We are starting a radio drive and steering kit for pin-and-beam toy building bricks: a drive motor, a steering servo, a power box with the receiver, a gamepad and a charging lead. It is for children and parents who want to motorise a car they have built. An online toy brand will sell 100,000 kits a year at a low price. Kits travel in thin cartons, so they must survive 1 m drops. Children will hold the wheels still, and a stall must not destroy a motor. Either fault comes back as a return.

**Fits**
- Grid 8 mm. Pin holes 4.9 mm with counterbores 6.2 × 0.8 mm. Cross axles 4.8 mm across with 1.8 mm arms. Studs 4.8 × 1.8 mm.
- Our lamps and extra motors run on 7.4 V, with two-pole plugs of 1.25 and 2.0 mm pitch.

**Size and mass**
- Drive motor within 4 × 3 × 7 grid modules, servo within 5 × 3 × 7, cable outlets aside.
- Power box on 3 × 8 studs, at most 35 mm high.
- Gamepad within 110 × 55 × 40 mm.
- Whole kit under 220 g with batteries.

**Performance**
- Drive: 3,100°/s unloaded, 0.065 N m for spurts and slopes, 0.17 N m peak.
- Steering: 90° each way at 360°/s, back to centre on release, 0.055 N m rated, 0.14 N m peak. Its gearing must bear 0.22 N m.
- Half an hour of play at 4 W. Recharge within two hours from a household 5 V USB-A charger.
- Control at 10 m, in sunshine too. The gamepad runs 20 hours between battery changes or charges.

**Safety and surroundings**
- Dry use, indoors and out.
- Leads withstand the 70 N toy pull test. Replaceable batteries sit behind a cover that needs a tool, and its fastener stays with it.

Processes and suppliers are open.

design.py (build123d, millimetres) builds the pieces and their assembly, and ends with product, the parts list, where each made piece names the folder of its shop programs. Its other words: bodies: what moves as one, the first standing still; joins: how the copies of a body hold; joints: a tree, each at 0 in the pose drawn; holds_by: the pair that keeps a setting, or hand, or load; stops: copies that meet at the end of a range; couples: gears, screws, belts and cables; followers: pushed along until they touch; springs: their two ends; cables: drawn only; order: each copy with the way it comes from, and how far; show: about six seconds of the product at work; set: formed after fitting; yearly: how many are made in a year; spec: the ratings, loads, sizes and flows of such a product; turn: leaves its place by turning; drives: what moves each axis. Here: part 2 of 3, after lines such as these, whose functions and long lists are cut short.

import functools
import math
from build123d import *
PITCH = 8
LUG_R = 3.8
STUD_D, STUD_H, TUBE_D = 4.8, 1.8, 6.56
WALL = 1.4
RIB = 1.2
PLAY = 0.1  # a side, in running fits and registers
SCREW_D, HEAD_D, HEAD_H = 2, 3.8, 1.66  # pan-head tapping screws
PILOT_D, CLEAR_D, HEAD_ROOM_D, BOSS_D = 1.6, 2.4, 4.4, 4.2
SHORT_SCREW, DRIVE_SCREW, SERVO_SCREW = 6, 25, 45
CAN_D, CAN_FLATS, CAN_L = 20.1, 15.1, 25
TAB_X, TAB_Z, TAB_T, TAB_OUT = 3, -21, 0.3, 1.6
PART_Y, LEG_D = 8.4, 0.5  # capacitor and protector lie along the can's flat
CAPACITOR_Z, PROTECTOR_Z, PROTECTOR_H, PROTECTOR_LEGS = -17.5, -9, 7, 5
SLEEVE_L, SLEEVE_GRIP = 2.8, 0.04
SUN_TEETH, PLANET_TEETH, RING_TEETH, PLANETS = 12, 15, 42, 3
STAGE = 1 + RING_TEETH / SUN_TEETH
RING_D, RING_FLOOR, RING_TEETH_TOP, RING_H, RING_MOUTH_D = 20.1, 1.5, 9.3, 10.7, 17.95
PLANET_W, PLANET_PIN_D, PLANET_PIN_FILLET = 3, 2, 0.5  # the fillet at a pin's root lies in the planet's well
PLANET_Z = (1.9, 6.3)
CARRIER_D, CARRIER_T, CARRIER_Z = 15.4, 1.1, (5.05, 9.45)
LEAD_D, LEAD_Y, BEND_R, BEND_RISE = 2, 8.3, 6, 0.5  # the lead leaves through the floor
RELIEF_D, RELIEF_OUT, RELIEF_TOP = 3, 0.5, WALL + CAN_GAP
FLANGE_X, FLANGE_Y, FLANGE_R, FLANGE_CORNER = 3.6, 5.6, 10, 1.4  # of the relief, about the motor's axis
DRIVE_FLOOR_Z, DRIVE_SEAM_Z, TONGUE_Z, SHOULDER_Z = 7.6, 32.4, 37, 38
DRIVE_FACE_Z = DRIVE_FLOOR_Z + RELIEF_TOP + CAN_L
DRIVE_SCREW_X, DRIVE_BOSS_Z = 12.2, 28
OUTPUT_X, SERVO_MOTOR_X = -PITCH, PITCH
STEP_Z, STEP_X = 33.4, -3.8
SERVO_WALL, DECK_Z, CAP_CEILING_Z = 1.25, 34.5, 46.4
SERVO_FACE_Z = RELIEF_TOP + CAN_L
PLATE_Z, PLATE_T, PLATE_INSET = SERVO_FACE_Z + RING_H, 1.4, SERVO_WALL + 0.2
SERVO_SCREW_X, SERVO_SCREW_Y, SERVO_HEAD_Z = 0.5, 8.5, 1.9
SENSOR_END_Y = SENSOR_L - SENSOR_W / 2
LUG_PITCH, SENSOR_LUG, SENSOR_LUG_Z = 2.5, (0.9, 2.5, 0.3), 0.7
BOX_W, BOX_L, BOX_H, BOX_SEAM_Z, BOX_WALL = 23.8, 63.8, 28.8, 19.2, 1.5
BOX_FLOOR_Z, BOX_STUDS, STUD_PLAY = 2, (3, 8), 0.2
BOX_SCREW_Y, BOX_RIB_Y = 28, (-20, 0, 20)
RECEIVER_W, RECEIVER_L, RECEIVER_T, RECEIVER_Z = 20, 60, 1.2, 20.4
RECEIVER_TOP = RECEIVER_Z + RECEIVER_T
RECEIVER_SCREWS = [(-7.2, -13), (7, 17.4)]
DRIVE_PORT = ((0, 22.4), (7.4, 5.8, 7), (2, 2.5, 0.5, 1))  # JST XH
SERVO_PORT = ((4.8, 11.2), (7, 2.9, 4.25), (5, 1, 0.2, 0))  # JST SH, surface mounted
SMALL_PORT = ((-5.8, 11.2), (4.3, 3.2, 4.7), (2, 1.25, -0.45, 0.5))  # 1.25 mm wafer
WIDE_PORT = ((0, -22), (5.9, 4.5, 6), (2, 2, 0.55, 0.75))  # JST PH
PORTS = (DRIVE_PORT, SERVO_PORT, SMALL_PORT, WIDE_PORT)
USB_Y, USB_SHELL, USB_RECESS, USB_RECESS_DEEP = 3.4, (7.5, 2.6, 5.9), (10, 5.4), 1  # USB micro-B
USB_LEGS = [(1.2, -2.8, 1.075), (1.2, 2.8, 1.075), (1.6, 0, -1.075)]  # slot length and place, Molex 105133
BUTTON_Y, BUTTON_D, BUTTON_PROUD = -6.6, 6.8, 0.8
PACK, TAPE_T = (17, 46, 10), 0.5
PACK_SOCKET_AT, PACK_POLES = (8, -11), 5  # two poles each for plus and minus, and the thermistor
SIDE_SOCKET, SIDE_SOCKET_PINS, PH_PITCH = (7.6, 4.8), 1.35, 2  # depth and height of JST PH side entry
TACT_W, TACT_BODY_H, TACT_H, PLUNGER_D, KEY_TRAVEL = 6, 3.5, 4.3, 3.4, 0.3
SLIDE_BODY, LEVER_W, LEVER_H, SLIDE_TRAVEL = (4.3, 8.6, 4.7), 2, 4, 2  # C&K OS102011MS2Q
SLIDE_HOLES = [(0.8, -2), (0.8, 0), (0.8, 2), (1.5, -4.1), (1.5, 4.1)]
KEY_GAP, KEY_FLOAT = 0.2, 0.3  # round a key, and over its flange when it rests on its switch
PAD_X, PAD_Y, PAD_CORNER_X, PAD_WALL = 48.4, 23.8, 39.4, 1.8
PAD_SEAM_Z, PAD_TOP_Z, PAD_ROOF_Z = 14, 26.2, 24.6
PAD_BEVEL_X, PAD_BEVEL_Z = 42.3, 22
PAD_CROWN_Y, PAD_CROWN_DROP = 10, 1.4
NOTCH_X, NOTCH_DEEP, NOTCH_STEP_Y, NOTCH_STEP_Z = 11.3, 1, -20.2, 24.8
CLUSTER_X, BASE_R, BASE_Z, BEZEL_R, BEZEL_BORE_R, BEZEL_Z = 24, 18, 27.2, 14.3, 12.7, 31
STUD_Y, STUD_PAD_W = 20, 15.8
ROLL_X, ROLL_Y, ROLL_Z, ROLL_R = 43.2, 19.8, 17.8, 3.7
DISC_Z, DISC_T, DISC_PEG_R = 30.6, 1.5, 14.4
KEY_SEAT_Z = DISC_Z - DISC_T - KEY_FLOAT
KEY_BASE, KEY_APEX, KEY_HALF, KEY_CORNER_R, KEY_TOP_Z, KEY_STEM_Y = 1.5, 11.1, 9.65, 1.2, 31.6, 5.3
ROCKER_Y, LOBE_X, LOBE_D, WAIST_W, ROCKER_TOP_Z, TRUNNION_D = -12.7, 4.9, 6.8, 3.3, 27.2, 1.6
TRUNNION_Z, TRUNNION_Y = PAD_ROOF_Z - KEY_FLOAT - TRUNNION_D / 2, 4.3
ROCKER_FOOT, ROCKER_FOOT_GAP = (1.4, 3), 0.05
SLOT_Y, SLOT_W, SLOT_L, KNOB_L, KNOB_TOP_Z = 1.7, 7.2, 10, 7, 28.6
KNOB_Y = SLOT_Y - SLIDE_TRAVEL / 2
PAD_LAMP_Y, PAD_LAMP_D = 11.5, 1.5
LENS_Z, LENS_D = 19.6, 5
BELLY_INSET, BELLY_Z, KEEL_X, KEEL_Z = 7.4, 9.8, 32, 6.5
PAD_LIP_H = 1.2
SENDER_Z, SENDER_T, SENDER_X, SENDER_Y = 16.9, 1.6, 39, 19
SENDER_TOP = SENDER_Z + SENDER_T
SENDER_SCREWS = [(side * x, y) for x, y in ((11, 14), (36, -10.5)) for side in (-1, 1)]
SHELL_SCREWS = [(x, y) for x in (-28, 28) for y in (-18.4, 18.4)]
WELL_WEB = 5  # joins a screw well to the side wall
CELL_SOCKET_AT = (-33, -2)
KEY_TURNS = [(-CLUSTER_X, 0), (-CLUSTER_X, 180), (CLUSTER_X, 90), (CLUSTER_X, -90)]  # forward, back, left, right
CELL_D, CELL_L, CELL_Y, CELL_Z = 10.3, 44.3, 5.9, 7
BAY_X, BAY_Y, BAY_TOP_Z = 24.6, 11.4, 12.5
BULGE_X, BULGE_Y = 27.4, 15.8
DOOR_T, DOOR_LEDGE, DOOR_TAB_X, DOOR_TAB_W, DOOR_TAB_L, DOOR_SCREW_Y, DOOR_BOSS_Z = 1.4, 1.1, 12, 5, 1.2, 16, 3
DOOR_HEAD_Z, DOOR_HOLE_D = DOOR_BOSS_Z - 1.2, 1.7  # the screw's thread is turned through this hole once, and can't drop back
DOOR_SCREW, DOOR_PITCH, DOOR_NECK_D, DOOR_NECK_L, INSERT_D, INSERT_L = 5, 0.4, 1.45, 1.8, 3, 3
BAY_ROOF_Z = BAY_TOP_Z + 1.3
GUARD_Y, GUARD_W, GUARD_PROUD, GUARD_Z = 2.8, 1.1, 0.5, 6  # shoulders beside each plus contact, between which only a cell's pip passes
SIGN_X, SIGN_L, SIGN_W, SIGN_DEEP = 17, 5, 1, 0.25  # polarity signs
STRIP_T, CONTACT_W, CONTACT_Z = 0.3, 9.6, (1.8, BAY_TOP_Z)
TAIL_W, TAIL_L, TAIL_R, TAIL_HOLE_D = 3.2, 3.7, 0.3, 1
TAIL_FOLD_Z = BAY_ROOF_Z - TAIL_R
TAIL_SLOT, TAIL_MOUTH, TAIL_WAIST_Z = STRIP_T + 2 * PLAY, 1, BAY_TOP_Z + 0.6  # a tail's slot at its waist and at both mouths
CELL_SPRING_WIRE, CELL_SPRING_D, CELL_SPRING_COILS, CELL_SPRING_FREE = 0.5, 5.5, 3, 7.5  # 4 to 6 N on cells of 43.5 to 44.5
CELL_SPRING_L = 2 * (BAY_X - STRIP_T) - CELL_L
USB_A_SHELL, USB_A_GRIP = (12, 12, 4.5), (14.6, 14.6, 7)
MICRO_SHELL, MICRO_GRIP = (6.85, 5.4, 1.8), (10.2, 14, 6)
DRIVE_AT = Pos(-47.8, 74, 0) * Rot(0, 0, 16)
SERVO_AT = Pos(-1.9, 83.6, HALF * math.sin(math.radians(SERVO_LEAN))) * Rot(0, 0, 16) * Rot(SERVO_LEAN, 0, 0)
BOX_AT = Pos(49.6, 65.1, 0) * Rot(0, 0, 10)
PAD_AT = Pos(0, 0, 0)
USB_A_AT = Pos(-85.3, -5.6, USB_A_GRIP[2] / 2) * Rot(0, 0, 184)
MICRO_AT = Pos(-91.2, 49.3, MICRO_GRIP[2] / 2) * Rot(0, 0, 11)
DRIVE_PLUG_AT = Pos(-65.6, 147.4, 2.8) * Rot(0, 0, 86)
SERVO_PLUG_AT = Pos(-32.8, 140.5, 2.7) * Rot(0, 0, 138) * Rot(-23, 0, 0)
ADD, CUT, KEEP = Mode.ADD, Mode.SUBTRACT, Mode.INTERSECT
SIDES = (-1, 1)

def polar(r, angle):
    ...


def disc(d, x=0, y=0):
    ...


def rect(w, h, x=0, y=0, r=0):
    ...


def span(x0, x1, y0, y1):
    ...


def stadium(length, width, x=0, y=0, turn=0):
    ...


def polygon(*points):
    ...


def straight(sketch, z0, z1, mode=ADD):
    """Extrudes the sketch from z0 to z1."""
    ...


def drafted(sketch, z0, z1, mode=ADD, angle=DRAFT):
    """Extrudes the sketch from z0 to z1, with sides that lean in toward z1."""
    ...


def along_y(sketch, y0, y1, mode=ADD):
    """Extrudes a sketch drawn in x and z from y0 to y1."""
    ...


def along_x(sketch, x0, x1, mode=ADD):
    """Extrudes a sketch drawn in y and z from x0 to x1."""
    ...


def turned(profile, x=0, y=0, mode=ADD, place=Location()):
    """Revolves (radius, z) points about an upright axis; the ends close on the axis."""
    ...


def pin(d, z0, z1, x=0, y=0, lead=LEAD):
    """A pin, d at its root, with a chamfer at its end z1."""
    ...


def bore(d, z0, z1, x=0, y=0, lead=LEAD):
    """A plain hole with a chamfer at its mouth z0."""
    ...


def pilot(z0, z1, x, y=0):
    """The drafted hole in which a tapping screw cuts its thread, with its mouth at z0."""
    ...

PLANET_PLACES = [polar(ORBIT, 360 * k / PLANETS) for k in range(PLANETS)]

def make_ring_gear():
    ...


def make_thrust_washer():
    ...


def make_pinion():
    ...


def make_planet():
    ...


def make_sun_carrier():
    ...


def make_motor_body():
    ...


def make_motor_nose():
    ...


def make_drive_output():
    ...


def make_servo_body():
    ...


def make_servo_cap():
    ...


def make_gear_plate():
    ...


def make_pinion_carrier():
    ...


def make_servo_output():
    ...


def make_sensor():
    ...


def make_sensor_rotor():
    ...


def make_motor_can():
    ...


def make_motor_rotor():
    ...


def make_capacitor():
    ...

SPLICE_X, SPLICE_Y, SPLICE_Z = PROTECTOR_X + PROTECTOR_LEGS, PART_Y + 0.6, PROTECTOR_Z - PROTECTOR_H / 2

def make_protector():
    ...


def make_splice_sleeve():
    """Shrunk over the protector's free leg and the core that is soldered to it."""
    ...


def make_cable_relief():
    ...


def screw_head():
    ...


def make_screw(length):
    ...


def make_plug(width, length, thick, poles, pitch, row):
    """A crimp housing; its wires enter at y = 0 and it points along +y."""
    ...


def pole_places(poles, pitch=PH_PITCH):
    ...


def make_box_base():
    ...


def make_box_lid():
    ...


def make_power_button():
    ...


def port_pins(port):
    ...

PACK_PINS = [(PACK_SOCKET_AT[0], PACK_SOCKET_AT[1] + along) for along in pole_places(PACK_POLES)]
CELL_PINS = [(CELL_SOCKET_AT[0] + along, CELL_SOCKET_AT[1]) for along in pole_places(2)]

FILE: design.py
def make_receiver_board():
    with BuildPart() as part:
        straight(rect(RECEIVER_W, RECEIVER_L, r=1), 0, RECEIVER_T)
        for side in SIDES:
            straight(stadium(10, BOSS_D + 0.4, 0, side * (BOX_SCREW_Y + 5 - BOSS_D / 2 - 0.2), 90), 0, RECEIVER_T, CUT)
        holes = [(2.2, at) for at in RECEIVER_SCREWS] + [(port[2][3], at) for port in PORTS if port[2][3] for at in port_pins(port)] + [(0.75, at) for at in PACK_PINS]
        for d, (x, y) in holes:
            straight(disc(d, x, y), 0, RECEIVER_T, CUT)
        for length, x, y in USB_LEGS:
            straight(stadium(length, 0.5, x, USB_Y + y), 0, RECEIVER_T, CUT)
    return part.part


def make_socket(port):
    _, (w, d, h), (_, _, _, hole) = port
    skin, post = 0.6 if h > 6 else 0.5, 0.62 * hole or 0.3
    with BuildPart() as part:
        straight(rect(w, d), 0, h)
        straight(rect(w - 2 * skin, d - 2 * skin), 1.5, h, CUT)
        straight(span(-0.8, 0.8, -d, 0), 2.8, h, CUT)  # keyway
        for x, y in port_pins(((0, 0), *port[1:])):
            straight(rect(post, post, x, y), -2.6 if hole else 0, h - 1.2)
    return part.part


def make_usb_socket():
    w, d, h = USB_SHELL
    with BuildPart() as part:
        straight(polygon((-w / 2, d / 2), (w / 2, d / 2), (w / 2, -0.3), (w / 2 - 1, -d / 2), (1 - w / 2, -d / 2), (-w / 2, -0.3)), 0, h)
        straight(polygon((-3.45, 0.95), (3.45, 0.95), (3.45, -0.2), (2.7, -0.95), (-2.7, -0.95), (-3.45, -0.2)), 1.5, h, CUT)
        straight(rect(5, 0.6, 0, 0.3), 1.5, h - 0.8)
        for length, x, y in USB_LEGS:
            straight(rect(length - 0.5, 0.25, x, y), -1.5, 0)
    return part.part


def make_side_socket(poles):
    """On z = 0 over its pins; the mouth faces +y."""
    w, (d, h) = poles * PH_PITCH + 1.9, SIDE_SOCKET
    with BuildPart() as part:
        straight(span(-w / 2, w / 2, -SIDE_SOCKET_PINS, d - SIDE_SOCKET_PINS), 0, h)
        along_y(rect(w - 1.43, 3.3, 0, h / 2) + rect(1.4, 2, 0, h - 0.5), 0.6, d, CUT)
        for x in pole_places(poles):
            straight(rect(0.46, 0.46, x), -2.8, 0)
    return part.part


def make_pack():
    with BuildPart() as part:
        straight(rect(*PACK[:2]), 0, PACK[2])
        fillet(part.edges().filter_by(Axis.Y), 1.5)
    return part.part


def make_tape():
    with BuildPart() as part:
        straight(rect(PACK[0] - 5, PACK[1] - 10), 0, TAPE_T)
    return part.part


def make_tact_switch():
    with BuildPart() as part:
        straight(rect(TACT_W, TACT_W), 0, TACT_BODY_H)
        straight(disc(PLUNGER_D + PLAY), 2, TACT_BODY_H, CUT)
        straight(disc(PLUNGER_D + 1.2), 2, 3, CUT)
        for x in SIDES:
            for y in SIDES:
                straight(rect(1.4, 0.7, x * 3.6, y * 2.25), 0, 0.3)
    return part.part


def make_tact_plunger():
    with BuildPart() as part:
        turned([(PLUNGER_D / 2 + 0.5, 2 + KEY_TRAVEL), (PLUNGER_D / 2 + 0.5, 3), (PLUNGER_D / 2, 3), (PLUNGER_D / 2, TACT_H)])
    return part.part


# ======== Gamepad

def pad_outline(inset=0, end_inset=0, notch=True):
    """Straight long sides, the near one with its recess, and two arcs."""
    r = (PAD_Y ** 2 + (PAD_X - PAD_CORNER_X) ** 2) / (2 * (PAD_X - PAD_CORNER_X))
    centre, y = PAD_X - r - end_inset, PAD_Y - inset
    x, n = centre + math.sqrt((r - inset) ** 2 - y * y), NOTCH_X + 0.4 * inset
    with BuildSketch() as sketch:
        with BuildLine():
            ThreePointArc((x, -y), (centre + r - inset, 0), (x, y))
            Line((x, y), (-x, y))
            ThreePointArc((-x, y), (inset - centre - r, 0), (-x, -y))
            Polyline((-x, -y), *([(-n, -y), (NOTCH_DEEP - n, NOTCH_DEEP - y), (n - NOTCH_DEEP, NOTCH_DEEP - y), (n, -y)] if notch else []), (x, -y))
        make_face()
    return sketch.sketch


def pad_crown(top, inset, mode):
    """Trims a prism to the face: flat, falling to the far edge, and bevelled at both ends."""
    run = PAD_Y - PAD_CROWN_Y
    with BuildSketch() as side_view:
        with BuildLine():
            Polyline((PAD_CROWN_Y + 1.1 * run, top - 1.21 * PAD_CROWN_DROP), (PAD_CROWN_Y + 1.1 * run, 0), (-30, 0), (-30, top), (PAD_CROWN_Y, top))
            TangentArc((PAD_CROWN_Y, top), (PAD_CROWN_Y + 1.1 * run, top - 1.21 * PAD_CROWN_DROP), tangent=(1, 0))
        make_face()
    along_x(side_view.sketch, -60, 60, mode)
    x, fall = PAD_BEVEL_X - inset, 1.5 * (PAD_TOP_Z - PAD_BEVEL_Z)
    far = x + 1.5 * (PAD_X - PAD_BEVEL_X)
    along_y(polygon((-far, 0), (far, 0), (far, top - fall), (x - 1.5, top + 1.03), (1.5 - x, top + 1.03), (-far, top - fall)), -30, 30, mode)


def rocker_outline(grow=0):
    return disc(LOBE_D + 2 * grow, -LOBE_X) + rect(2 * LOBE_X, WAIST_W + 2 * grow) + disc(LOBE_D + 2 * grow, LOBE_X)


def make_pad_top():
    under_base = BASE_Z - (PAD_TOP_Z - PAD_ROOF_Z)
    with BuildPart() as room:
        drafted(pad_outline(PAD_WALL), PAD_SEAM_Z, PAD_TOP_Z)
        pad_crown(PAD_ROOF_Z, 0.6, KEEP)
        drafted(rect(2 * NOTCH_X + 2, 8, 0, NOTCH_STEP_Y - 2.8), PAD_TOP_Z, NOTCH_STEP_Z - 1.5, CUT)
        for x in SIDES:
            drafted(disc(2 * BASE_R - 3.2, x * CLUSTER_X), PAD_ROOF_Z - 1, under_base)
    with BuildPart() as rolls:
        for side in SIDES:
            along_y(disc(2 * ROLL_R, side * ROLL_X, ROLL_Z) + span(side * (ROLL_X - LUG_R), side * ROLL_X, PAD_SEAM_Z, ROLL_Z + ROLL_R), -PAD_Y, PAD_Y)
        ends = [(ROLL_Y - 0.1, ROLL_Z - 5), (ROLL_Y, ROLL_Z), (ROLL_Y - 0.1, ROLL_Z + 5)]
        along_x(polygon(*ends, *[(-y, z) for y, z in ends[::-1]]), -PAD_X, PAD_X, KEEP)
    with BuildPart() as part:
        drafted(pad_outline(), PAD_SEAM_Z, PAD_TOP_Z + 1)
        pad_crown(PAD_TOP_Z, 0, KEEP)
        add(rolls.part)
        drafted(polygon((-NOTCH_X - 1, -PAD_Y - 1), (NOTCH_X + 1, -PAD_Y - 1), (NOTCH_X - 2.2, NOTCH_STEP_Y), (2.2 - NOTCH_X, NOTCH_STEP_Y)), PAD_TOP_Z, NOTCH_STEP_Z, CUT, 20)
        for side in SIDES:
            x = side * CLUSTER_X
            drafted(disc(2 * BASE_R, x) + rect(STUD_PAD_W, 2 * PAD_Y - 0.24, x), PAD_ROOF_Z, BASE_Z, angle=1)
            turned([(BEZEL_R + 0.3, BASE_Z), (BEZEL_R, BEZEL_Z - 0.4), (BEZEL_R - 0.4, BEZEL_Z)], x)
            for dx in (-PITCH / 2, PITCH / 2):
                for y in SIDES:
                    pin(STUD_D, BASE_Z, BASE_Z + STUD_H, x + dx, y * STUD_Y, 0.2)
        add(room.part, mode=CUT)
        straight(pad_outline(PAD_WALL / 2), PAD_SEAM_Z, PAD_SEAM_Z + PAD_LIP_H + PLAY, CUT)
        for side in SIDES:
            drafted(disc(2 * BEZEL_BORE_R + 0.12, side * CLUSTER_X), under_base, BEZEL_Z, CUT)
        straight(Pos(0, ROCKER_Y) * rocker_outline(KEY_GAP), PAD_ROOF_Z, PAD_TOP_Z, CUT)
        straight(stadium(SLOT_L, SLOT_W, 0, SLOT_Y, 90), PAD_ROOF_Z, PAD_TOP_Z, CUT)
        straight(disc(PAD_LAMP_D, 0, PAD_LAMP_Y), PAD_ROOF_Z - 1, PAD_TOP_Z, CUT)
        along_y(disc(LENS_D, 0, LENS_Z), -PAD_Y, NOTCH_DEEP + PAD_WALL + 0.3 - PAD_Y, CUT)
        # bosses, pegs and the rocker's forks
        for x, y in SHELL_SCREWS:
            drafted(disc(BOSS_D + 0.2, x, y), BASE_Z - 1, PAD_SEAM_Z)
            pilot(PAD_SEAM_Z, PAD_SEAM_Z + 7, x, y)
        for x, y in SENDER_SCREWS:
            drafted(disc(BOSS_D, x, y), under_base + 0.1, SENDER_TOP)
            pilot(SENDER_TOP, PAD_ROOF_Z - 0.2, x, y)
        for x, turn in KEY_TURNS:
            dx, dy = polar(DISC_PEG_R, turn)
            pin(1.6, under_base, under_base - 2, x + dx, dy)
        for side in SIDES:
            y = ROCKER_Y + side * (TRUNNION_Y - 0.55)
            straight(rect(TRUNNION_D + 2.4, 1.1, 0, y), PAD_ROOF_Z, TRUNNION_Z - 1.4)
            along_y(stadium(6, TRUNNION_D + 2 * PLAY, 0, PAD_ROOF_Z - 0.05 - 3, 90), y - 0.55, y + 0.55, CUT)
    return part.part


def make_pad_bottom():
    floor, ledge_y = KEEL_Z + PAD_WALL, BAY_Y + DOOR_LEDGE
    with BuildPart() as part:
        straight(pad_outline(), PAD_SEAM_Z, PAD_SEAM_Z - 1)
        loft([Pos(0, 0, PAD_SEAM_Z - 1) * pad_outline(), Pos(0, 0, BELLY_Z) * pad_outline(0.05, BELLY_INSET)], ruled=True)
        drafted(pad_outline(0.05) & rect(2 * KEEL_X - 0.2, 60), BELLY_Z, KEEL_Z)
        straight(pad_outline(PAD_WALL / 2 + PLAY), PAD_SEAM_Z, PAD_SEAM_Z + PAD_LIP_H)
        drafted(rect(2 * BULGE_X, 2 * BULGE_Y, r=2) + stadium(14, 11, 0, DOOR_SCREW_Y - 1.5, 90), KEEL_Z, 0, angle=1)
        straight(pad_outline(PAD_WALL + 0.1), PAD_SEAM_Z + PAD_LIP_H, PAD_SEAM_Z, CUT)
        loft([Pos(0, 0, PAD_SEAM_Z) * pad_outline(PAD_WALL + 0.1), Pos(0, 0, BELLY_Z + 1.5) * pad_outline(PAD_WALL + 0.15, BELLY_INSET - 1.2)], ruled=True, mode=CUT)
        drafted(pad_outline(PAD_WALL + 0.15) & rect(2 * (KEEL_X - PAD_WALL), 60), BELLY_Z + 1.5, floor, CUT)
        # cell bay
        drafted(rect(2 * BULGE_X - 2.4, 2 * BULGE_Y - 3, r=0.6) + stadium(11.4, 8.4, 0, DOOR_SCREW_Y - 1.5, 90), floor, DOOR_BOSS_Z + 1.2, CUT)
        drafted(rect(2 * BAY_X + 3.6, 2 * BAY_Y + 2.9), DOOR_BOSS_Z, BAY_ROOF_Z)
        drafted(stadium(3 * INSERT_D, 2 * INSERT_D, 0, DOOR_SCREW_Y - INSERT_D / 2, 90), DOOR_BOSS_Z + 1.2, floor + 0.5)
        drafted(rect(2 * BAY_X + 0.24, 2 * BAY_Y), DOOR_T, BAY_TOP_Z, CUT)
        straight(door_outline(PLAY), 0, DOOR_T, CUT)
        straight(disc(HEAD_ROOM_D + 2.4 + 2 * PLAY, 0, DOOR_SCREW_Y), DOOR_T, DOOR_BOSS_Z, CUT)
        straight(disc(INSERT_D, 0, DOOR_SCREW_Y), DOOR_BOSS_Z, DOOR_BOSS_Z + INSERT_L, CUT)
        straight(disc(CLEAR_D, 0, DOOR_SCREW_Y), DOOR_BOSS_Z, DOOR_HEAD_Z + DOOR_SCREW + 0.7, CUT)
        drafted(rect(32, 1.1), BAY_TOP_Z, CELL_Z - 2)  # between the cells
        for x in SIDES:
            straight(span(x * DOOR_TAB_X - DOOR_TAB_W / 2 - 0.2, x * DOOR_TAB_X + DOOR_TAB_W / 2 + 0.2, -BAY_Y + 0.5, -ledge_y - PLAY - 0.2), 0, DOOR_BOSS_Z, CUT)
            straight(span(x * DOOR_TAB_X - DOOR_TAB_W / 2 - 0.2, x * DOOR_TAB_X + DOOR_TAB_W / 2 + 0.2, -ledge_y - PLAY - 0.2, -BULGE_Y + 1.6), 1.1, DOOR_BOSS_Z + 1.3, CUT)
            for y in SIDES:  # lips that keep the contacts at the ends
                drafted(span(x * (BAY_X - 1.05), x * (BAY_X - 2.25), y * (BAY_Y - 1.6), y * (BAY_Y + 0.5)), BAY_TOP_Z, CELL_Z + 4)
            for y in SIDES:  # the cell on this side has its plus at this end
                drafted(span(x * (BAY_X - STRIP_T - GUARD_PROUD), x * (BAY_X + 0.5), x * CELL_Y + y * GUARD_Y - GUARD_W / 2, x * CELL_Y + y * GUARD_Y + GUARD_W / 2), BAY_TOP_Z, GUARD_Z)
            minus = rect(SIGN_W, SIGN_L)
            straight(Pos(x * SIGN_X, x * CELL_Y) * (minus + rect(SIGN_L, SIGN_W)) + Pos(-x * SIGN_X, x * CELL_Y) * minus, BAY_TOP_Z, BAY_TOP_Z + SIGN_DEEP, CUT)
        slot = [(-TAIL_MOUTH, BAY_TOP_Z), (0, BAY_TOP_Z), (0, TAIL_WAIST_Z), (TAIL_MOUTH - TAIL_SLOT, BAY_ROOF_Z), (-TAIL_SLOT, BAY_ROOF_Z), (-TAIL_SLOT, TAIL_WAIST_Z)]
        for x, y in ((-1, -CELL_Y), (-1, CELL_Y), (1, 0)):  # slots for the contacts' tails, with a lead-in below and room for the bend above
            along_y(polygon(*[(x * (BAY_X + out), z) for out, z in slot]), y - TAIL_W / 2 - 0.2, y + TAIL_W / 2 + 0.2, CUT)
        # screw wells, and posts under the keys
        for x, y in SHELL_SCREWS:
            drafted(disc(HEAD_ROOM_D + 2.6, x, y) + span(x - WELL_WEB / 2, x + WELL_WEB / 2, y, math.copysign(PAD_Y - PAD_WALL / 2, y)), floor, PAD_SEAM_Z)
            drafted(disc(HEAD_ROOM_D + 0.1, x, y), KEEL_Z, PAD_SEAM_Z - WALL, CUT)
            straight(disc(CLEAR_D, x, y), PAD_SEAM_Z - WALL, PAD_SEAM_Z, CUT)
        for x, y in ((-20, 0), (20, 0), (0, -10)):
            drafted(rect(5, RIB, x, y) + rect(RIB, 5, x, y), BAY_ROOF_Z, SENDER_Z - PLAY)
    return part.part


def door_outline(grow=0):
    return rect(2 * (BAY_X + DOOR_LEDGE + grow), 2 * (BAY_Y + DOOR_LEDGE + grow), r=0.8) + stadium(12 + 2 * grow, HEAD_ROOM_D + 3.6 + 2 * grow, 0, DOOR_SCREW_Y - 2, 90)


def make_battery_door():
    edge = -BAY_Y - DOOR_LEDGE
    with BuildPart() as part:
        straight(door_outline(), 0, DOOR_T)
        straight(disc(HEAD_ROOM_D + 2.4, 0, DOOR_SCREW_Y), DOOR_T, DOOR_BOSS_Z)
        straight(disc(HEAD_ROOM_D, 0, DOOR_SCREW_Y), 0, DOOR_HEAD_Z, CUT)
        bore(DOOR_HOLE_D, DOOR_HEAD_Z, DOOR_BOSS_Z, 0, DOOR_SCREW_Y, 0.15)
        for x in SIDES:
            along_x(polygon((edge + 1.2, 1.2), (edge + 1.2, 2.3), (edge - DOOR_TAB_L, 2.3), (edge - DOOR_TAB_L, 1.4), (edge - DOOR_TAB_L + 0.2, 1.2)), x * DOOR_TAB_X - DOOR_TAB_W / 2, x * DOOR_TAB_X + DOOR_TAB_W / 2)
    return part.part


def make_door_screw():
    tip, r, neck = -DOOR_SCREW, SCREW_D / 2, DOOR_NECK_D / 2
    with BuildPart() as part:
        turned([(r - 0.25, tip), (r, tip + 0.25), (r, -DOOR_NECK_L), (neck, -DOOR_NECK_L), (neck, 0)])
        screw_head()
    return part.part


def make_insert():
    with BuildPart() as part:
        straight(disc(INSERT_D) - disc(SCREW_D), 0, -INSERT_L)
    return part.part


def key_outline(grow=0):
    """A triangle with round corners that points along +y."""
    corners = [(-KEY_HALF + KEY_CORNER_R, KEY_BASE + KEY_CORNER_R), (KEY_HALF - KEY_CORNER_R, KEY_BASE + KEY_CORNER_R), (0, KEY_APEX - KEY_CORNER_R)]
    with BuildSketch() as sketch:
        Polygon(*corners, align=None)
        offset(amount=KEY_CORNER_R + grow, kind=Kind.ARC)
    return sketch.sketch


def make_key_disc():
    under_base = BASE_Z - (PAD_TOP_Z - PAD_ROOF_Z)
    with BuildPart() as part:
        drafted(disc(2 * BEZEL_BORE_R - 0.1), under_base - 1.3, DISC_Z)
        drafted(disc(2 * BEZEL_BORE_R - 2.3), under_base - 1.3, DISC_Z - DISC_T, CUT)
        for turn in (0, 180):
            straight(Rot(0, 0, turn) * key_outline(KEY_GAP), DISC_Z - DISC_T, DISC_Z, CUT)
            # ears on the shell's pegs, with legs that stand on the board
            straight(Rot(0, 0, turn) * (span(BEZEL_BORE_R - 1, 20, -2.2, 2.2) & disc(2 * DISC_PEG_R + 3.6)), under_base - 1.3, under_base)
            straight(disc(1.9, *polar(DISC_PEG_R, turn)), under_base - 1.3, under_base, CUT)
            drafted(Rot(0, 0, turn) * span(BEZEL_BORE_R - 0.95, BEZEL_BORE_R + 0.45, -2, 2), under_base - 1.3, SENDER_TOP + PLAY)
        turned([(0.9, DISC_Z), (0.5, DISC_Z - 0.35)], mode=CUT)
    return part.part


def make_arrow_key():
    seat, field = KEY_SEAT_Z, KEY_TOP_Z - 0.35
    with BuildPart() as part:
        straight(key_outline(), seat, KEY_TOP_Z)
        fillet(part.edges().group_by(Axis.Z)[-1], 0.6)
        drafted(key_outline(-1.7), KEY_TOP_Z, field, CUT, 30)
        straight(polygon((-1.1, 4), (1.1, 4), (1.1, 5.6), (2, 5.6), (0, 7.6), (-2, 5.6), (-1.1, 5.6)), field, KEY_TOP_Z - 0.1)
        straight(key_outline(0.9) & disc(2 * BEZEL_BORE_R - 2.9), seat - 1, seat)
        straight(key_outline(-1.15), seat - 1, field - 1.2, CUT)
        drafted(disc(2.8, 0, KEY_STEM_Y), field - 1.2, SENDER_TOP + TACT_H)
    return part.part


def make_rocker_key():
    foot = SENDER_TOP + TACT_H
    with BuildPart() as part:
        straight(rocker_outline(), PAD_ROOF_Z - 0.3, ROCKER_TOP_Z)
        fillet(part.edges().group_by(Axis.Z)[-1], 0.3)
        straight(rect(3.2, WAIST_W), TRUNNION_Z - TRUNNION_D / 2, PAD_ROOF_Z)
        along_y(disc(TRUNNION_D, 0, TRUNNION_Z), -TRUNNION_Y, TRUNNION_Y)
        drafted(rect(*ROCKER_FOOT), TRUNNION_Z - TRUNNION_D / 2, SENDER_TOP + ROCKER_FOOT_GAP)  # the fulcrum: it stands on the board, so that only one switch closes
        fillet(part.edges().group_by(Axis.Z)[0].filter_by(Axis.Y), 0.55)
        for side in SIDES:
            straight(disc(LOBE_D - 2.2, side * LOBE_X), foot, ROCKER_TOP_Z - 1.3, CUT)
            pin(2, ROCKER_TOP_Z - 1.3, foot, side * LOBE_X, lead=0.6)
    return part.part


def make_slider():
    under, pocket = SENDER_TOP + SLIDE_BODY[2] + KEY_FLOAT, LEVER_W + 0.25
    with BuildPart() as part:
        straight(stadium(KNOB_L + 0.6, SLOT_W - 2 * KEY_GAP, turn=90), PAD_ROOF_Z - PLAY, KNOB_TOP_Z)
        along_x(polygon((0, KNOB_TOP_Z), (5, KNOB_TOP_Z), (5, KNOB_TOP_Z - 1.2)), -5, 5, CUT)
        along_x(polygon((0, KNOB_TOP_Z), (-5, KNOB_TOP_Z), (-5, KNOB_TOP_Z - 1.2)), -5, 5, CUT)
        for side in SIDES:  # grip ridges
            straight(polygon((-1.2, side * 1.5), (1.2, side * 1.5), (0, side * 2.5)), KNOB_TOP_Z - 1, KNOB_TOP_Z - 0.2)
        straight(rect(SLOT_W + 1.6, SLOT_L + 2 * SLIDE_TRAVEL + 0.6, r=1), under, PAD_ROOF_Z - PLAY)
        drafted(rect(pocket, pocket), under, SENDER_TOP + SLIDE_BODY[2] + LEVER_H + 0.2, CUT)
        drafted(rect(pocket + 1, pocket + 1), under, under + 0.6, CUT, 45)
    return part.part


def make_lens():
    """Its face is at z = 0 and its flange, inside the wall, at the top."""
    with BuildPart() as part:
        pin(LENS_D - 2 * PLAY, PAD_WALL + 0.05, 0)
        straight(disc(LENS_D + 1.4), PAD_WALL + 0.05, PAD_WALL + 1.05)
    return part.part


def make_sender_board():
    with BuildPart() as part:
        straight(rect(2 * SENDER_X, 30, r=1) + rect(49, 2 * SENDER_Y, r=1), 0, SENDER_T)
        fillet([e for e in part.edges().filter_by(Axis.Z) if abs(abs(e.center().X) - 24.5) + abs(abs(e.center().Y) - 15) < 0.01], 1)
        for d, (x, y) in [(2.2, at) for at in SENDER_SCREWS] + [(0.75, at) for at in CELL_PINS] + [(d, (0, SLOT_Y + y)) for d, y in SLIDE_HOLES]:
            straight(disc(d, x, y), 0, SENDER_T, CUT)
    return part.part


def make_slide_switch():
    w, d, h = SLIDE_BODY
    with BuildPart() as part:
        straight(rect(w, d), 0, h)
        straight(rect(LEVER_W + PLAY, LEVER_W + SLIDE_TRAVEL), 1.5, h, CUT)
        straight(rect(LEVER_W + 1.1, LEVER_W + SLIDE_TRAVEL + 2), 1.5, h - 0.5, CUT)
        for hole, y in SLIDE_HOLES:
            straight(rect(0.75 * hole, 0.3, 0, y), -2.8, 0)
    return part.part


def make_slide_lever():
    with BuildPart() as part:
        straight(rect(LEVER_W + 1, LEVER_W + 1.6), 1.55, SLIDE_BODY[2] - 0.55)
        straight(rect(LEVER_W, LEVER_W), 1.55, SLIDE_BODY[2] + LEVER_H)
    return part.part


def make_cell():
    with BuildPart() as part:
        turned([(4.75, 0), (CELL_D / 2, 0.5), (CELL_D / 2, 42.6), (4.75, 43.1), (1.85, 43.1), (1.85, CELL_L)])
    return part.part


def contact_plate(cells):
    """The outline of a contact for cells at these places, as y and z: slots from its upper edge pass the bay's shoulders."""
    (foot, top), half = CONTACT_Z, max(cells) + CONTACT_W / 2
    slots = [span(y + side * GUARD_Y - GUARD_W / 2 - PLAY, y + side * GUARD_Y + GUARD_W / 2 + PLAY, GUARD_Z - 0.2, top) for y in cells for side in SIDES]
    return span(-half, half, foot, top) - slots


def make_contact(cells, eye):
    """Its back lies on x = 0; the tail goes up through the bay's roof and is bent down flat on it toward -x, which holds the shoulders against the roof."""
    fold = Axis((-TAIL_R, 0, TAIL_FOLD_Z), (0, -1, 0))
    root = Pos(0, 0, TAIL_FOLD_Z) * span(0, STRIP_T, -TAIL_W / 2, TAIL_W / 2)
    with BuildPart() as part:
        along_x(contact_plate(cells) + span(-TAIL_W / 2, TAIL_W / 2, CONTACT_Z[1], TAIL_FOLD_Z), 0, STRIP_T)
        revolve(root, fold, 90)
        extrude(root.rotate(fold, 90), TAIL_L, dir=(-1, 0, 0))
        if eye:  # for the wire
            straight(disc(TAIL_HOLE_D, TAIL_W / 2 - TAIL_R - TAIL_L), BAY_ROOF_Z, BAY_ROOF_Z + 1, CUT)
    return part.part


END_CONTACT, BRIDGE_CONTACT = ([0], True), ([-CELL_Y, CELL_Y], False)


def make_end_contact():
    return make_contact(*END_CONTACT)


def make_bridge_contact():
    return make_contact(*BRIDGE_CONTACT)


def make_cell_spring():
    with BuildPart() as part:
        straight(disc(CELL_SPRING_D) - disc(CELL_SPRING_D - 2 * CELL_SPRING_WIRE), 0, CELL_SPRING_L)
    return part.part


# ======== Charging lead: each plug points along +y from the face of its grip

def make_usb_grip(size, neck_d):
    w, length, h = size
    with BuildPart() as part:
        along_y(rect(w, h, r=h * 0.38), -length, 0)
        fillet(part.edges().group_by(Axis.Y)[0] + part.edges().group_by(Axis.Y)[-1], 0.6)
        turned([(neck_d / 2, 0), (neck_d / 2, 1.4), (neck_d / 2 - 0.5, 1.6), (neck_d / 2 - 0.5, 2.2), (neck_d / 2 - 0.2, 2.4), (neck_d / 2 - 0.4, 4.6)], place=Pos(0, -length, 0) * Rot(90, 0, 0))
    return part.part


def make_usb_a_shell():
    w, length, h = USB_A_SHELL
    with BuildPart() as part:
        along_y(rect(w, h, r=0.4), 0, length)
        along_y(span(0.3 - w / 2, w / 2 - 0.3, 0, h / 2 - 0.3), 3, length, CUT)
        for side in SIDES:
            straight(rect(2.5, 2, side * 3, length - 6.2), 0, h, CUT)
        straight(stadium(3, 1, 0, 1.8), h / 2 - 0.3, h, CUT)
    return part.part


def make_micro_shell():
    w, length, h = MICRO_SHELL
    with BuildPart() as part:
        along_y(polygon((-w / 2, h / 2), (w / 2, h / 2), (w / 2, -0.2), (w / 2 - 0.7, -h / 2), (0.7 - w / 2, -h / 2), (-w / 2, -0.2)), 0, length)
        along_y(rect(5.2, 0.8), 1.5, length, CUT)
        for side in SIDES:
            straight(rect(0.6, 2.6, side * 2.3, length - 2.4), 0, h, CUT)
    return part.part


# ======== Places

def point(place, x=0, y=0, z=0):
    return [round(v, 3) for v in (place * Pos(x, y, z)).position]


def way(place, x=0, y=0, z=1):
    return [round(v, 6) for v in ((place * Pos(x, y, z)).position - place.position).normalized()]


DRIVE_CORE = DRIVE_AT * Pos(0, 0, DRIVE_FACE_Z)
SERVO_CORE = SERVO_AT * Pos(SERVO_MOTOR_X, 0, SERVO_FACE_Z)
CORES = (DRIVE_CORE, SERVO_CORE)
PLANETS_AT = [core * Pos(x, y, z) for core in CORES for z in PLANET_Z for x, y in PLANET_PLACES]
OUTPUT_AT = SERVO_AT * Pos(OUTPUT_X, 0, 0)
SENSOR_AT = OUTPUT_AT * Pos(0, 0, DECK_Z)
DRIVE_RELIEF_AT = DRIVE_AT * Pos(0, LEAD_Y, DRIVE_FLOOR_Z)
SERVO_RELIEF_AT = SERVO_AT * Pos(SERVO_MOTOR_X, LEAD_Y, 0)
PACK_Z = BOX_FLOOR_Z + WALL + TAPE_T
KEYS_AT = [PAD_AT * Pos(x, 0, 0) * Rot(0, 0, turn) for x, turn in KEY_TURNS]
TACTS_AT = [key * Pos(0, KEY_STEM_Y, SENDER_TOP) for key in KEYS_AT] + [PAD_AT * Pos(side * LOBE_X, ROCKER_Y, SENDER_TOP) * Rot(0, 0, 90) for side in SIDES] + [BOX_AT * Pos(0, BUTTON_Y, RECEIVER_TOP)]

SIDE_SOCKETS_AT = [BOX_AT * Pos(*PACK_SOCKET_AT, RECEIVER_Z) * Rot(0, 0, 90) * Rot(0, 180, 0), PAD_AT * Pos(*CELL_SOCKET_AT, SENDER_Z) * Rot(0, 180, 0)]
PACK_PLUG, CELL_PLUG = [(poles * PH_PITCH + 1.8, 6.9, 4.5, poles, *WIDE_PORT[2][1:3]) for poles in (PACK_POLES, 2)]  # JST PHR-5 and PHR-2
DRIVE_PLUG, SERVO_PLUG = (7.3, 7.7, 5.6, *DRIVE_PORT[2][:3]), (7, 5, 2.8, *SERVO_PORT[2][:3])  # JST XHP-2 and SHR-05V-S-B
SIDE_PLUGS_AT = [socket * Pos(0, 0.6 + CELL_PLUG[1], SIDE_SOCKET[1] / 2) * Rot(0, 0, 180) for socket in SIDE_SOCKETS_AT]
CELL_SPRINGS_AT = [PAD_AT * Pos(side * (STRIP_T - BAY_X), side * CELL_Y, CELL_Z) * Rot(0, 90 * side, 0) for side in SIDES]
UPSIDE_DOWN = Rot(180, 0, 0)
SHORT_SCREWS_AT = (
    [BOX_AT * Pos(x, y, RECEIVER_Z) for x, y in RECEIVER_SCREWS] + [BOX_AT * Pos(0, side * BOX_SCREW_Y, BOX_SEAM_Z - WALL) for side in SIDES]
    + [PAD_AT * Pos(x, y, SENDER_Z) for x, y in SENDER_SCREWS] + [PAD_AT * Pos(x, y, PAD_SEAM_Z - WALL) for x, y in SHELL_SCREWS])

if __name__ == "__main__":
    ring_gear, thrust_washer, pinion, planet, sun_carrier = make_ring_gear(), make_thrust_washer(), make_pinion(), make_planet(), make_sun_carrier()
    can, rotor, capacitor, protector, sleeve, relief = make_motor_can(), make_motor_rotor(), make_capacitor(), make_protector(), make_splice_sleeve(), make_cable_relief()
    short_screw, drive_screw, servo_screw = make_screw(SHORT_SCREW), make_screw(DRIVE_SCREW), make_screw(SERVO_SCREW)
    tact_switch, tact_plunger = make_tact_switch(), make_tact_plunger()
    key_disc, arrow_key, cell, end_contact, cell_spring = make_key_disc(), make_arrow_key(), make_cell(), make_end_contact(), make_cell_spring()
    assembly = Compound(children=[
        DRIVE_AT * make_motor_body(),  # Motor body-1
        DRIVE_AT * make_motor_nose(),  # Motor nose-1
        DRIVE_CORE * Pos(0, 0, CARRIER_Z[1]) * make_drive_output(),  # Drive output-1
        DRIVE_CORE * can,  # Drive motor can-1
        DRIVE_CORE * rotor,  # Drive motor rotor-1
        *[DRIVE_AT * Pos(side * DRIVE_SCREW_X, 0, DRIVE_FLOOR_Z) * UPSIDE_DOWN * drive_screw for side in SIDES],  # Motor screw
        SERVO_AT * make_servo_body(),  # Servo body-1
        SERVO_AT * make_servo_cap(),  # Servo cap-1
        OUTPUT_AT * make_servo_output(),  # Servo output-1
        SENSOR_AT * make_sensor(),  # Position sensor-1
        SENSOR_AT * make_sensor_rotor(),  # Position sensor rotor-1
        SERVO_AT * Pos(0, 0, PLATE_Z) * make_gear_plate(),  # Gear plate-1
        SERVO_CORE * Pos(0, 0, CARRIER_Z[1]) * make_pinion_carrier(),  # Pinion carrier-1
        SERVO_CORE * can,  # Servo motor can-1
        SERVO_CORE * rotor,  # Servo motor rotor-1
        *[SERVO_AT * Pos(SERVO_SCREW_X, side * SERVO_SCREW_Y, SERVO_HEAD_Z) * UPSIDE_DOWN * servo_screw for side in SIDES],  # Servo screw
        *[core * ring_gear for core in CORES],  # Ring gear
        *[core * Pos(0, 0, RING_FLOOR) * thrust_washer for core in CORES],  # Thrust washer
        *[core * Pos(0, 0, PLANET_Z[0]) * pinion for core in CORES],  # Pinion
        *[place * planet for place in PLANETS_AT],  # Planet
        *[core * Pos(0, 0, CARRIER_Z[0]) * sun_carrier for core in CORES],  # Sun carrier
        *[core * capacitor for core in CORES],  # Suppression capacitor
        DRIVE_CORE * protector,  # Drive thermal protector-1
        SERVO_CORE * protector,  # Servo thermal protector-1
        *[core * sleeve for core in CORES],  # Splice sleeve
        *[place * relief for place in (DRIVE_RELIEF_AT, SERVO_RELIEF_AT)],  # Cable relief
        DRIVE_PLUG_AT * make_plug(*DRIVE_PLUG),  # Drive plug-1
        SERVO_PLUG_AT * make_plug(*SERVO_PLUG),  # Servo plug-1
        BOX_AT * make_box_base(),  # Box base-1
        BOX_AT * make_box_lid(),  # Box lid-1
        BOX_AT * Pos(0, BUTTON_Y, 0) * make_power_button(),  # Power button-1
        BOX_AT * Pos(0, 0, RECEIVER_Z) * make_receiver_board(),  # Receiver board-1
        BOX_AT * Pos(*DRIVE_PORT[0], RECEIVER_TOP) * make_socket(DRIVE_PORT),  # Drive socket-1
        BOX_AT * Pos(*SERVO_PORT[0], RECEIVER_TOP) * make_socket(SERVO_PORT),  # Servo socket-1
        BOX_AT * Pos(*SMALL_PORT[0], RECEIVER_TOP) * make_socket(SMALL_PORT),  # Small spare socket-1
        BOX_AT * Pos(*WIDE_PORT[0], RECEIVER_TOP) * make_socket(WIDE_PORT),  # Wide spare socket-1
        BOX_AT * Pos(0, USB_Y, RECEIVER_TOP) * make_usb_socket(),  # Charging socket-1
        BOX_AT * Pos(0, 0, PACK_Z) * make_pack(),  # Battery pack-1
        BOX_AT * Pos(0, 0, PACK_Z - TAPE_T) * make_tape(),  # Foam tape-1
        SIDE_SOCKETS_AT[0] * make_side_socket(PACK_POLES),  # Battery socket-1
        SIDE_PLUGS_AT[0] * make_plug(*PACK_PLUG),  # Battery plug-1
        SIDE_SOCKETS_AT[1] * make_side_socket(2),  # Cell socket-1
        SIDE_PLUGS_AT[1] * make_plug(*CELL_PLUG),  # Cell plug-1
        PAD_AT * make_pad_top(),  # Pad upper shell-1
        PAD_AT * make_pad_bottom(),  # Pad lower shell-1
        PAD_AT * make_battery_door(),  # Battery door-1
        PAD_AT * Pos(0, DOOR_SCREW_Y, DOOR_HEAD_Z) * UPSIDE_DOWN * make_door_screw(),  # Door screw-1
        PAD_AT * Pos(0, DOOR_SCREW_Y, DOOR_BOSS_Z) * UPSIDE_DOWN * make_insert(),  # Door insert-1
        *[place * key_disc for place in KEYS_AT[::2]],  # Key disc
        *[place * arrow_key for place in KEYS_AT],  # Arrow key
        PAD_AT * Pos(0, ROCKER_Y, 0) * make_rocker_key(),  # Rocker key-1
        PAD_AT * Pos(0, KNOB_Y, 0) * make_slider(),  # Slider-1
        PAD_AT * Pos(0, NOTCH_DEEP + 0.05 - PAD_Y, LENS_Z) * Rot(-90, 0, 0) * make_lens(),  # Lens-1
        PAD_AT * Pos(0, 0, SENDER_Z) * make_sender_board(),  # Transmitter board-1
        PAD_AT * Pos(0, SLOT_Y, SENDER_TOP) * make_slide_switch(),  # Slide switch-1
        PAD_AT * Pos(0, KNOB_Y, SENDER_TOP) * make_slide_lever(),  # Slide switch lever-1
        *[place * tact_switch for place in TACTS_AT],  # Tact switch
        *[place * tact_plunger for place in TACTS_AT],  # Tact switch plunger
        *[PAD_AT * Pos(-BAY_X, side * CELL_Y, 0) * end_contact for side in SIDES],  # End contact
        PAD_AT * Pos(BAY_X, 0, 0) * Rot(0, 0, 180) * make_bridge_contact(),  # Bridge contact-1
        *[place * cell_spring for place in CELL_SPRINGS_AT],  # Cell spring
        *[place * Pos(0, 0, CELL_SPRING_L) * cell for place in CELL_SPRINGS_AT],  # Cell
        *[place * UPSIDE_DOWN * short_screw for place in SHORT_SCREWS_AT],  # Short screw
        USB_A_AT * make_usb_grip(USB_A_GRIP, 6),  # USB-A plug-1
        USB_A_AT * make_usb_a_shell(),  # USB-A shell-1
        MICRO_AT * make_usb_grip(MICRO_GRIP, 5.6),  # Micro plug-1
        MICRO_AT * make_micro_shell(),  # Micro shell-1
    ])


# ======== The product

def copies(name, *numbers):
    return [f"{name}-{n}" for n in numbers]


def made(folder, material, finish):
    return {"folder": folder, "material": material, "finish": finish}


def bought(name, material, finish, grams):
    return {"bought": name, "material": material, "finish": finish, "grams": grams}


def hinge(name, on, place, **more):
    return {"name": name, "type": "hinge", "on": on, "moves": name, "at": point(place), "axis": way(place), **more}


def press_key(name, place):
    return {"name": name, "type": "slide", "on": "cases", "moves": name, "at": point(place, z=TACT_H), "axis": [0, 0, -1], "range": [0, KEY_TRAVEL]}


def put(names, place=PAD_AT, side=1, travel=30):
    return {"put": names if isinstance(names, list) else [names], "from": way(place, z=side), "travel": travel}


def cable(d, finish, *points):
    """A cable through the points; a point may bring its own direction."""
    at = [Vector(*(p[0] if isinstance(p, tuple) and isinstance(p[0], list) else p)) for p in points]
    through = []
    for k, p in enumerate(points):
        heading = (at[min(k + 1, len(at) - 1)] - at[k]).normalized() if k == 0 else (at[k] - at[k - 1]).normalized() + ((at[k + 1] - at[k]).normalized() if k + 1 < len(at) else Vector())
        through.append(["cases", list(at[k]), p[1] if isinstance(p, tuple) and isinstance(p[0], list) else [round(v, 4) for v in heading.normalized()]])
    return {"d": d, "finish": finish, "through": through}


def aimed(place, at, heading):
    return point(place, *at), way(place, *heading)


def through_relief(place):
    """Down through the relief, and round toward +y."""
    return [aimed(place, (0, 0, RELIEF_TOP), (0, 0, -1)), aimed(place, (0, 0, BEND_RISE), (0, 0, -1)),
            aimed(place, (0, BEND_R * (1 - math.sqrt(0.5)), BEND_RISE - BEND_R * math.sqrt(0.5)), (0, 1, -1)), aimed(place, (0, BEND_R, BEND_RISE - BEND_R), (0, 1, 0))]


def motor_cores(core, d):
    """Two of the lead's cores, from the relief to a tab and into the protector's sleeve."""
    return [cable(d, "black plastic", aimed(core, (0.45, LEAD_Y, -CAN_L), (0.6, 0, 1)), aimed(core, (TAB_X + 0.5, PART_Y, TAB_Z - 0.4), (0.5, 0, 1))),
            cable(d, "red plastic", aimed(core, (-0.45, LEAD_Y, -CAN_L), (0, 0.1, 1)), aimed(core, (0.7, PART_Y + 1.05, CAPACITOR_Z - 1), (0.25, 0, 1)),
                  aimed(core, (SPLICE_X, SPLICE_Y + 0.05, SPLICE_Z - SLEEVE_L), (0, 0, 1)), aimed(core, (SPLICE_X, SPLICE_Y, SPLICE_Z - 0.5), (0, 0, 1)))]


def sensor_core(k, finish):
    """From the corner of the servo's relief under the can's end, up the corner beside the can, where it is taped, and over the deck to a lug; k is -1, 0 or 1."""
    d, bend = 0.6, 1.8
    x, y, low, high = STEP_X + SERVO_WALL + 0.8, 4.4 + k * d, WALL + d / 2, DECK_Z + SENSOR_LUG_Z + SENSOR_LUG[2] + d / 2
    corner, lug_y = FLANGE_CORNER / 2 + 0.45 * k, SENSOR_END_Y + 1.4 + k * d
    return cable(d, finish, aimed(SERVO_AT, (SERVO_MOTOR_X - FLANGE_X + FLANGE_CORNER - corner, FLANGE_Y + corner, low), (-1, -1, 0)), aimed(SERVO_AT, (x + bend + 1, y, low), (-1, 0, 0)),
                 aimed(SERVO_AT, (x + bend, y, low), (-1, 0, 0)), aimed(SERVO_AT, (x, y, low + bend), (0, 0, 1)), aimed(SERVO_AT, (x, y, DECK_Z - 12), (0, 0, 1)),
                 aimed(SERVO_AT, (x, lug_y, high - bend), (0, 0, 1)), aimed(SERVO_AT, (x - bend, lug_y, high), (-1, 0, 0)), aimed(SERVO_AT, (OUTPUT_X - k * LUG_PITCH, lug_y, high), (-1, 0, 0)))


def pack_lead(k, finish):
    """From pole k of the battery plug along the pack to its far end, long enough to lay the lid beside the base."""
    x, y, end, z = -4.2 - k, PACK_PINS[-1 - k][1], PACK[1] / 2, PACK_Z + PACK[2] + 0.7
    return cable(1, finish, aimed(SIDE_PLUGS_AT[0], (pole_places(PACK_POLES)[-1 - k], 0, 0), (0, -1, 0)), aimed(BOX_AT, (x, y + 4 + k, RECEIVER_Z - 3.4), (0, 1, -0.25)), aimed(BOX_AT, (x, 8, z), (0, 1, 0)),
                 aimed(BOX_AT, (x, end, z), (0, 1, 0)), aimed(BOX_AT, (x, end + 3.2, z - 3.2), (0, 0, -1)), aimed(BOX_AT, (x, end, z - 6.4), (0, -1, 0)))


def cell_lead(side, finish, *way_round):
    """From the battery plug to the solder tail of a contact, in a loop on the bay's roof that lets the shells be parted."""
    return cable(1, finish, aimed(SIDE_PLUGS_AT[1], (side, 0, 0), (0, -1, 0)), *way_round, aimed(PAD_AT, (TAIL_W / 2 - BAY_X - TAIL_R - TAIL_L, side * CELL_Y, BAY_ROOF_Z + STRIP_T + 0.4), (-1, 0, -0.1)))


def gearing(unit, first, carrier):
    """Bodies, joints and couples of one motor with its two planetary stages."""
    core, n = CORES[first], first + 1
    bodies = {f"{unit} rotor": [f"{unit.capitalize()} motor rotor-1", f"Pinion-{n}"], f"{unit} sun carrier": [f"Sun carrier-{n}"]}
    joints = [hinge(f"{unit} sun carrier", "cases", core * Pos(0, 0, CARRIER_Z[0])), hinge(f"{unit} rotor", "cases", core)]
    couples = []
    for stage, (rides_on, sun, sun_copy) in enumerate(((f"{unit} sun carrier", f"{unit} rotor", f"Pinion-{n}"), (carrier, f"{unit} sun carrier", f"Sun carrier-{n}"))):
        k0 = 2 * PLANETS * first + PLANETS * stage
        couples.append({"follows": sun, "drive": rides_on, "ratio": STAGE, "between": [sun_copy, f"Planet-{k0 + 1}"], "planet": True})
        for k in range(k0, k0 + PLANETS):
            name = f"planet {k + 1}"
            bodies[name] = [f"Planet-{k + 1}"]
            joints.append(hinge(name, rides_on, PLANETS_AT[k] * Pos(0, 0, PLANET_W / 2)))
            couples.append({"follows": name, "drive": rides_on, "ratio": -RING_TEETH / PLANET_TEETH, "between": [f"Planet-{k + 1}", f"Ring gear-{n}"], "planet": True})
    return bodies, joints, couples[::-1]


def gearing_steps(unit, first, place):
    """The motor's own steps, and those that stack the gearing in the upturned nose or cap: each planet goes onto a pin that points up."""
    n, k = first + 1, 2 * PLANETS * first
    motor = [put([f"{unit} motor can-1", f"{unit} motor rotor-1"], place), put(f"Pinion-{n}", place, travel=12),
             {"put": [f"{unit} thermal protector-1"], "from": way(place, 0, 1, 0), "travel": 8}, put(f"Splice sleeve-{n}", place, -1, 4), {"put": [f"Suppression capacitor-{n}"], "from": way(place, 0, 1, 0), "travel": 8}]
    stack = [copies("Planet", k + 4, k + 5, k + 6), f"Sun carrier-{n}", copies("Planet", k + 1, k + 2, k + 3), f"Thrust washer-{n}", f"Ring gear-{n}", f"@{unit} can", f"Cable relief-{n}"]
    return {"group": f"{unit} can", "steps": motor}, [put(names, place, -1) for names in stack]


def soldered(board, *names):
    return [[name, board, "solder"] for name in names]


def tact_steps(*numbers):
    return [put([f"Tact switch-{n}", f"Tact switch plunger-{n}"], travel=10) for n in numbers]


RED, ORANGE, WHITE, GREY, NATURAL = "#d8232f plastic", "#e8731e plastic", "#e4e1d8 plastic", "#747d84 plastic", "#f2efe4 plastic"
POM, STRIP = "acetal (POM)", "steel DC01"
DRIVE_MOTOR = "brushed DC motor 130 with knurled shaft, 7.4 V, 11000 rpm, 14.7 mNm and 2.3 A stalled"
SERVO_MOTOR = "brushed DC motor 130 with knurled shaft, 7.4 V, 8200 rpm, 8 mNm and 1.1 A stalled"
SENSOR = "rotary position sensor, potentiometer 10 k, 11 mm, with 4 mm D bore and solder lugs, 1 million cycles"
TACT, SLIDE, CHARGING_LEAD = "tact switch 6 x 6 x 4.3, 1.6 N, with return spring", "slide switch SPDT C&K OS102011MS2Q, 2 mm travel, with detent, 0.1 A", "USB-A to micro-B charging lead"
KEY_NAMES = ["forward key", "back key", "left key", "right key"]
BOX_SOCKETS = ["Drive socket-1", "Servo socket-1", "Small spare socket-1", "Wide spare socket-1", "Charging socket-1"]
drive_bodies, drive_joints, drive_couples = gearing("drive", 0, "drive")
servo_bodies, servo_joints, servo_couples = gearing("servo", 1, "pinion carrier")
drive_can, drive_steps = gearing_steps("Drive", 0, DRIVE_AT)
servo_can, servo_steps = gearing_steps("Servo", 1, SERVO_AT)
LIE = LEAD_D / 2

product = {
    "name": "Radio drive and steering kit for toy building bricks",
    "yearly": 100000,
    "pieces": {
        "Motor body": made("motor_body", "ABS", RED),
        "Motor nose": made("motor_nose", "ABS", RED),
        "Drive output": made("drive_output", POM, ORANGE),
        "Ring gear": made("ring_gear", POM, NATURAL),
        "Thrust washer": made("thrust_washer", "stainless steel 304", "stainless steel"),
        "Pinion": made("pinion", "brass C360", "brass"),
        "Planet": made("planet", "PA6", NATURAL),
        "Sun carrier": made("sun_carrier", POM, NATURAL),
        "Servo body": made("servo_body", "ABS", RED),
        "Servo cap": made("servo_cap", "ABS", "#17171a plastic"),
        "Servo output": made("servo_output", POM, ORANGE),
        "Gear plate": made("gear_plate", "ABS", "black plastic"),
        "Pinion carrier": made("pinion_carrier", POM, NATURAL),
        "Box base": made("box_base", "ABS", GREY),
        "Box lid": made("box_lid", "ABS", GREY),
        "Power button": made("power_button", "ABS", ORANGE),
        "Receiver board": made("receiver_board", "FR4", "green plastic"),
        "Pad upper shell": made("pad_top", "ABS", WHITE),
        "Pad lower shell": made("pad_bottom", "ABS", WHITE),
        "Battery door": made("battery_door", "ABS", WHITE),
        "Key disc": made("key_disc", "ABS", WHITE),
        "Arrow key": made("arrow_key", "ABS", ORANGE),
        "Rocker key": made("rocker_key", "ABS", ORANGE),
        "Slider": made("slider", "ABS", ORANGE),
        "Lens": made("lens", "PC", "#173d22 plastic"),
        "Transmitter board": made("sender_board", "FR4", "green plastic"),
        "End contact": {**made("end_contact", STRIP, "nickel"), "set": True},
        "Bridge contact": {**made("bridge_contact", STRIP, "nickel"), "set": True},
        "Cell spring": made("cell_spring", "spring steel", "nickel"),
        "Drive motor can": bought(DRIVE_MOTOR, "steel", "zinc steel", 12),
        "Drive motor rotor": bought(DRIVE_MOTOR, "steel", "steel", 5.5),
        "Servo motor can": bought(SERVO_MOTOR, "steel", "zinc steel", 12),
        "Servo motor rotor": bought(SERVO_MOTOR, "steel", "steel", 5.5),
        "Position sensor": bought(SENSOR, "PA6", "black plastic", 0.3),
        "Position sensor rotor": bought(SENSOR, "PA6", NATURAL, 0.06),
        "Suppression capacitor": bought("ceramic disc capacitor 100 nF 50 V", "ceramic", "#c98a3c plastic", 0.1),
        "Drive thermal protector": bought("resettable PTC fuse 0.65 A 30 V, radial, trips at 1.3 A", "epoxy", "#d9b62c plastic", 0.3),
        "Servo thermal protector": bought("resettable PTC fuse 0.4 A 60 V, radial, trips at 0.8 A", "epoxy", "#d9b62c plastic", 0.3),
        "Splice sleeve": bought("polyolefin heat-shrink sleeve 2.4", "HDPE", "black plastic", 0.01),
        "Cable relief": bought("strain relief moulded on the lead, 2 x 26 AWG for the drive and 5 x 28 AWG for the servo", "PVC", "black plastic", 0.1),
        "Drive plug": bought("JST XHP-2 plug, 3 A", "PA6", NATURAL, 0.2),
        "Servo plug": bought("JST SHR-05V-S-B plug, 1 A", "PA6", NATURAL, 0.1),
        "Battery plug": bought("JST PHR-5 battery plug, 4 A on two pairs of poles", "PA6", NATURAL, 0.2),
        "Cell plug": bought("JST PHR-2 battery plug, 2 A", "PA6", NATURAL, 0.1),
        "Motor screw": {"bought": f"TAPPING 2x{DRIVE_SCREW}"},
        "Servo screw": {"bought": f"TAPPING 2x{SERVO_SCREW}"},
        "Short screw": {"bought": f"TAPPING 2x{SHORT_SCREW}"},
        "Door screw": {**bought(f"captive pan-head screw M2 x {DOOR_SCREW} with a waisted shank", "steel", "nickel", 0.2),
                       "threads": [{"male": True, "d": SCREW_D, "pitch": DOOR_PITCH, "from": [0, 0, -DOOR_NECK_L], "to": [0, 0, -DOOR_SCREW]}]},
        "Door insert": {"bought": f"INSERT M2x{INSERT_L}"},
        "Drive socket": bought("JST B2B-XH-A socket, 3 A", "PA6", NATURAL, 0.3),
        "Servo socket": bought("JST BM05B-SRSS-TB socket, 1 A", "PA6", NATURAL, 0.1),
        "Small spare socket": bought("1.25 mm socket, 2 poles, 1 A", "PA6", NATURAL, 0.1),
        "Wide spare socket": bought("JST B2B-PH-K socket, 2 A", "PA6", NATURAL, 0.2),
        "Charging socket": bought("USB micro-B socket, upright", "steel", "nickel", 0.3),
        "Battery socket": bought("JST S5B-PH-K socket, 4 A on two pairs of poles", "PA6", NATURAL, 0.4),
        "Cell socket": bought("JST S2B-PH-K socket, 2 A", "PA6", NATURAL, 0.2),
        "Battery pack": bought("lithium polymer battery 7.4 V 0.35 Ah, 20 C, with 5 A protection board, balancer and thermistor", "aluminium", "#2f62b5 plastic", 19),
        "Foam tape": bought("double-sided foam tape 0.5 mm", "foam", "white foam", 0.05),
        "Tact switch": bought(TACT, "PA6", "black plastic", 0.2),
        "Tact switch plunger": bought(TACT, "PA6", "black plastic", 0.03),
        "Slide switch": bought(SLIDE, "steel", "nickel", 0.3),
        "Slide switch lever": bought(SLIDE, "PA6", "black plastic", 0.03),
        "Cell": {"bought": "CELL AAA"},
        "USB-A plug": bought(CHARGING_LEAD + ", A end", "PVC", "white plastic", 2),
        "USB-A shell": bought(CHARGING_LEAD + ", A end", "steel", "nickel", 1.5),
        "Micro plug": bought(CHARGING_LEAD + ", micro end", "PVC", "white plastic", 1),
        "Micro shell": bought(CHARGING_LEAD + ", micro end", "steel", "nickel", 0.3),
    },
    "bodies": {
        "cases": ["Motor body-1", "Servo body-1", "Box base-1", "Pad lower shell-1"],
        "drive": ["Drive output-1"], **drive_bodies,
        "steer": ["Servo output-1", "Position sensor rotor-1"], "pinion carrier": ["Pinion carrier-1"], **servo_bodies,
        **{name: [f"Arrow key-{n}", f"Tact switch plunger-{n}"] for n, name in enumerate(KEY_NAMES, 1)},
        "rocker": ["Rocker key-1"], "left lobe switch": ["Tact switch plunger-5"], "right lobe switch": ["Tact switch plunger-6"],
        "power button": ["Power button-1", "Tact switch plunger-7"],
        "slider": ["Slider-1", "Slide switch lever-1"],
    },
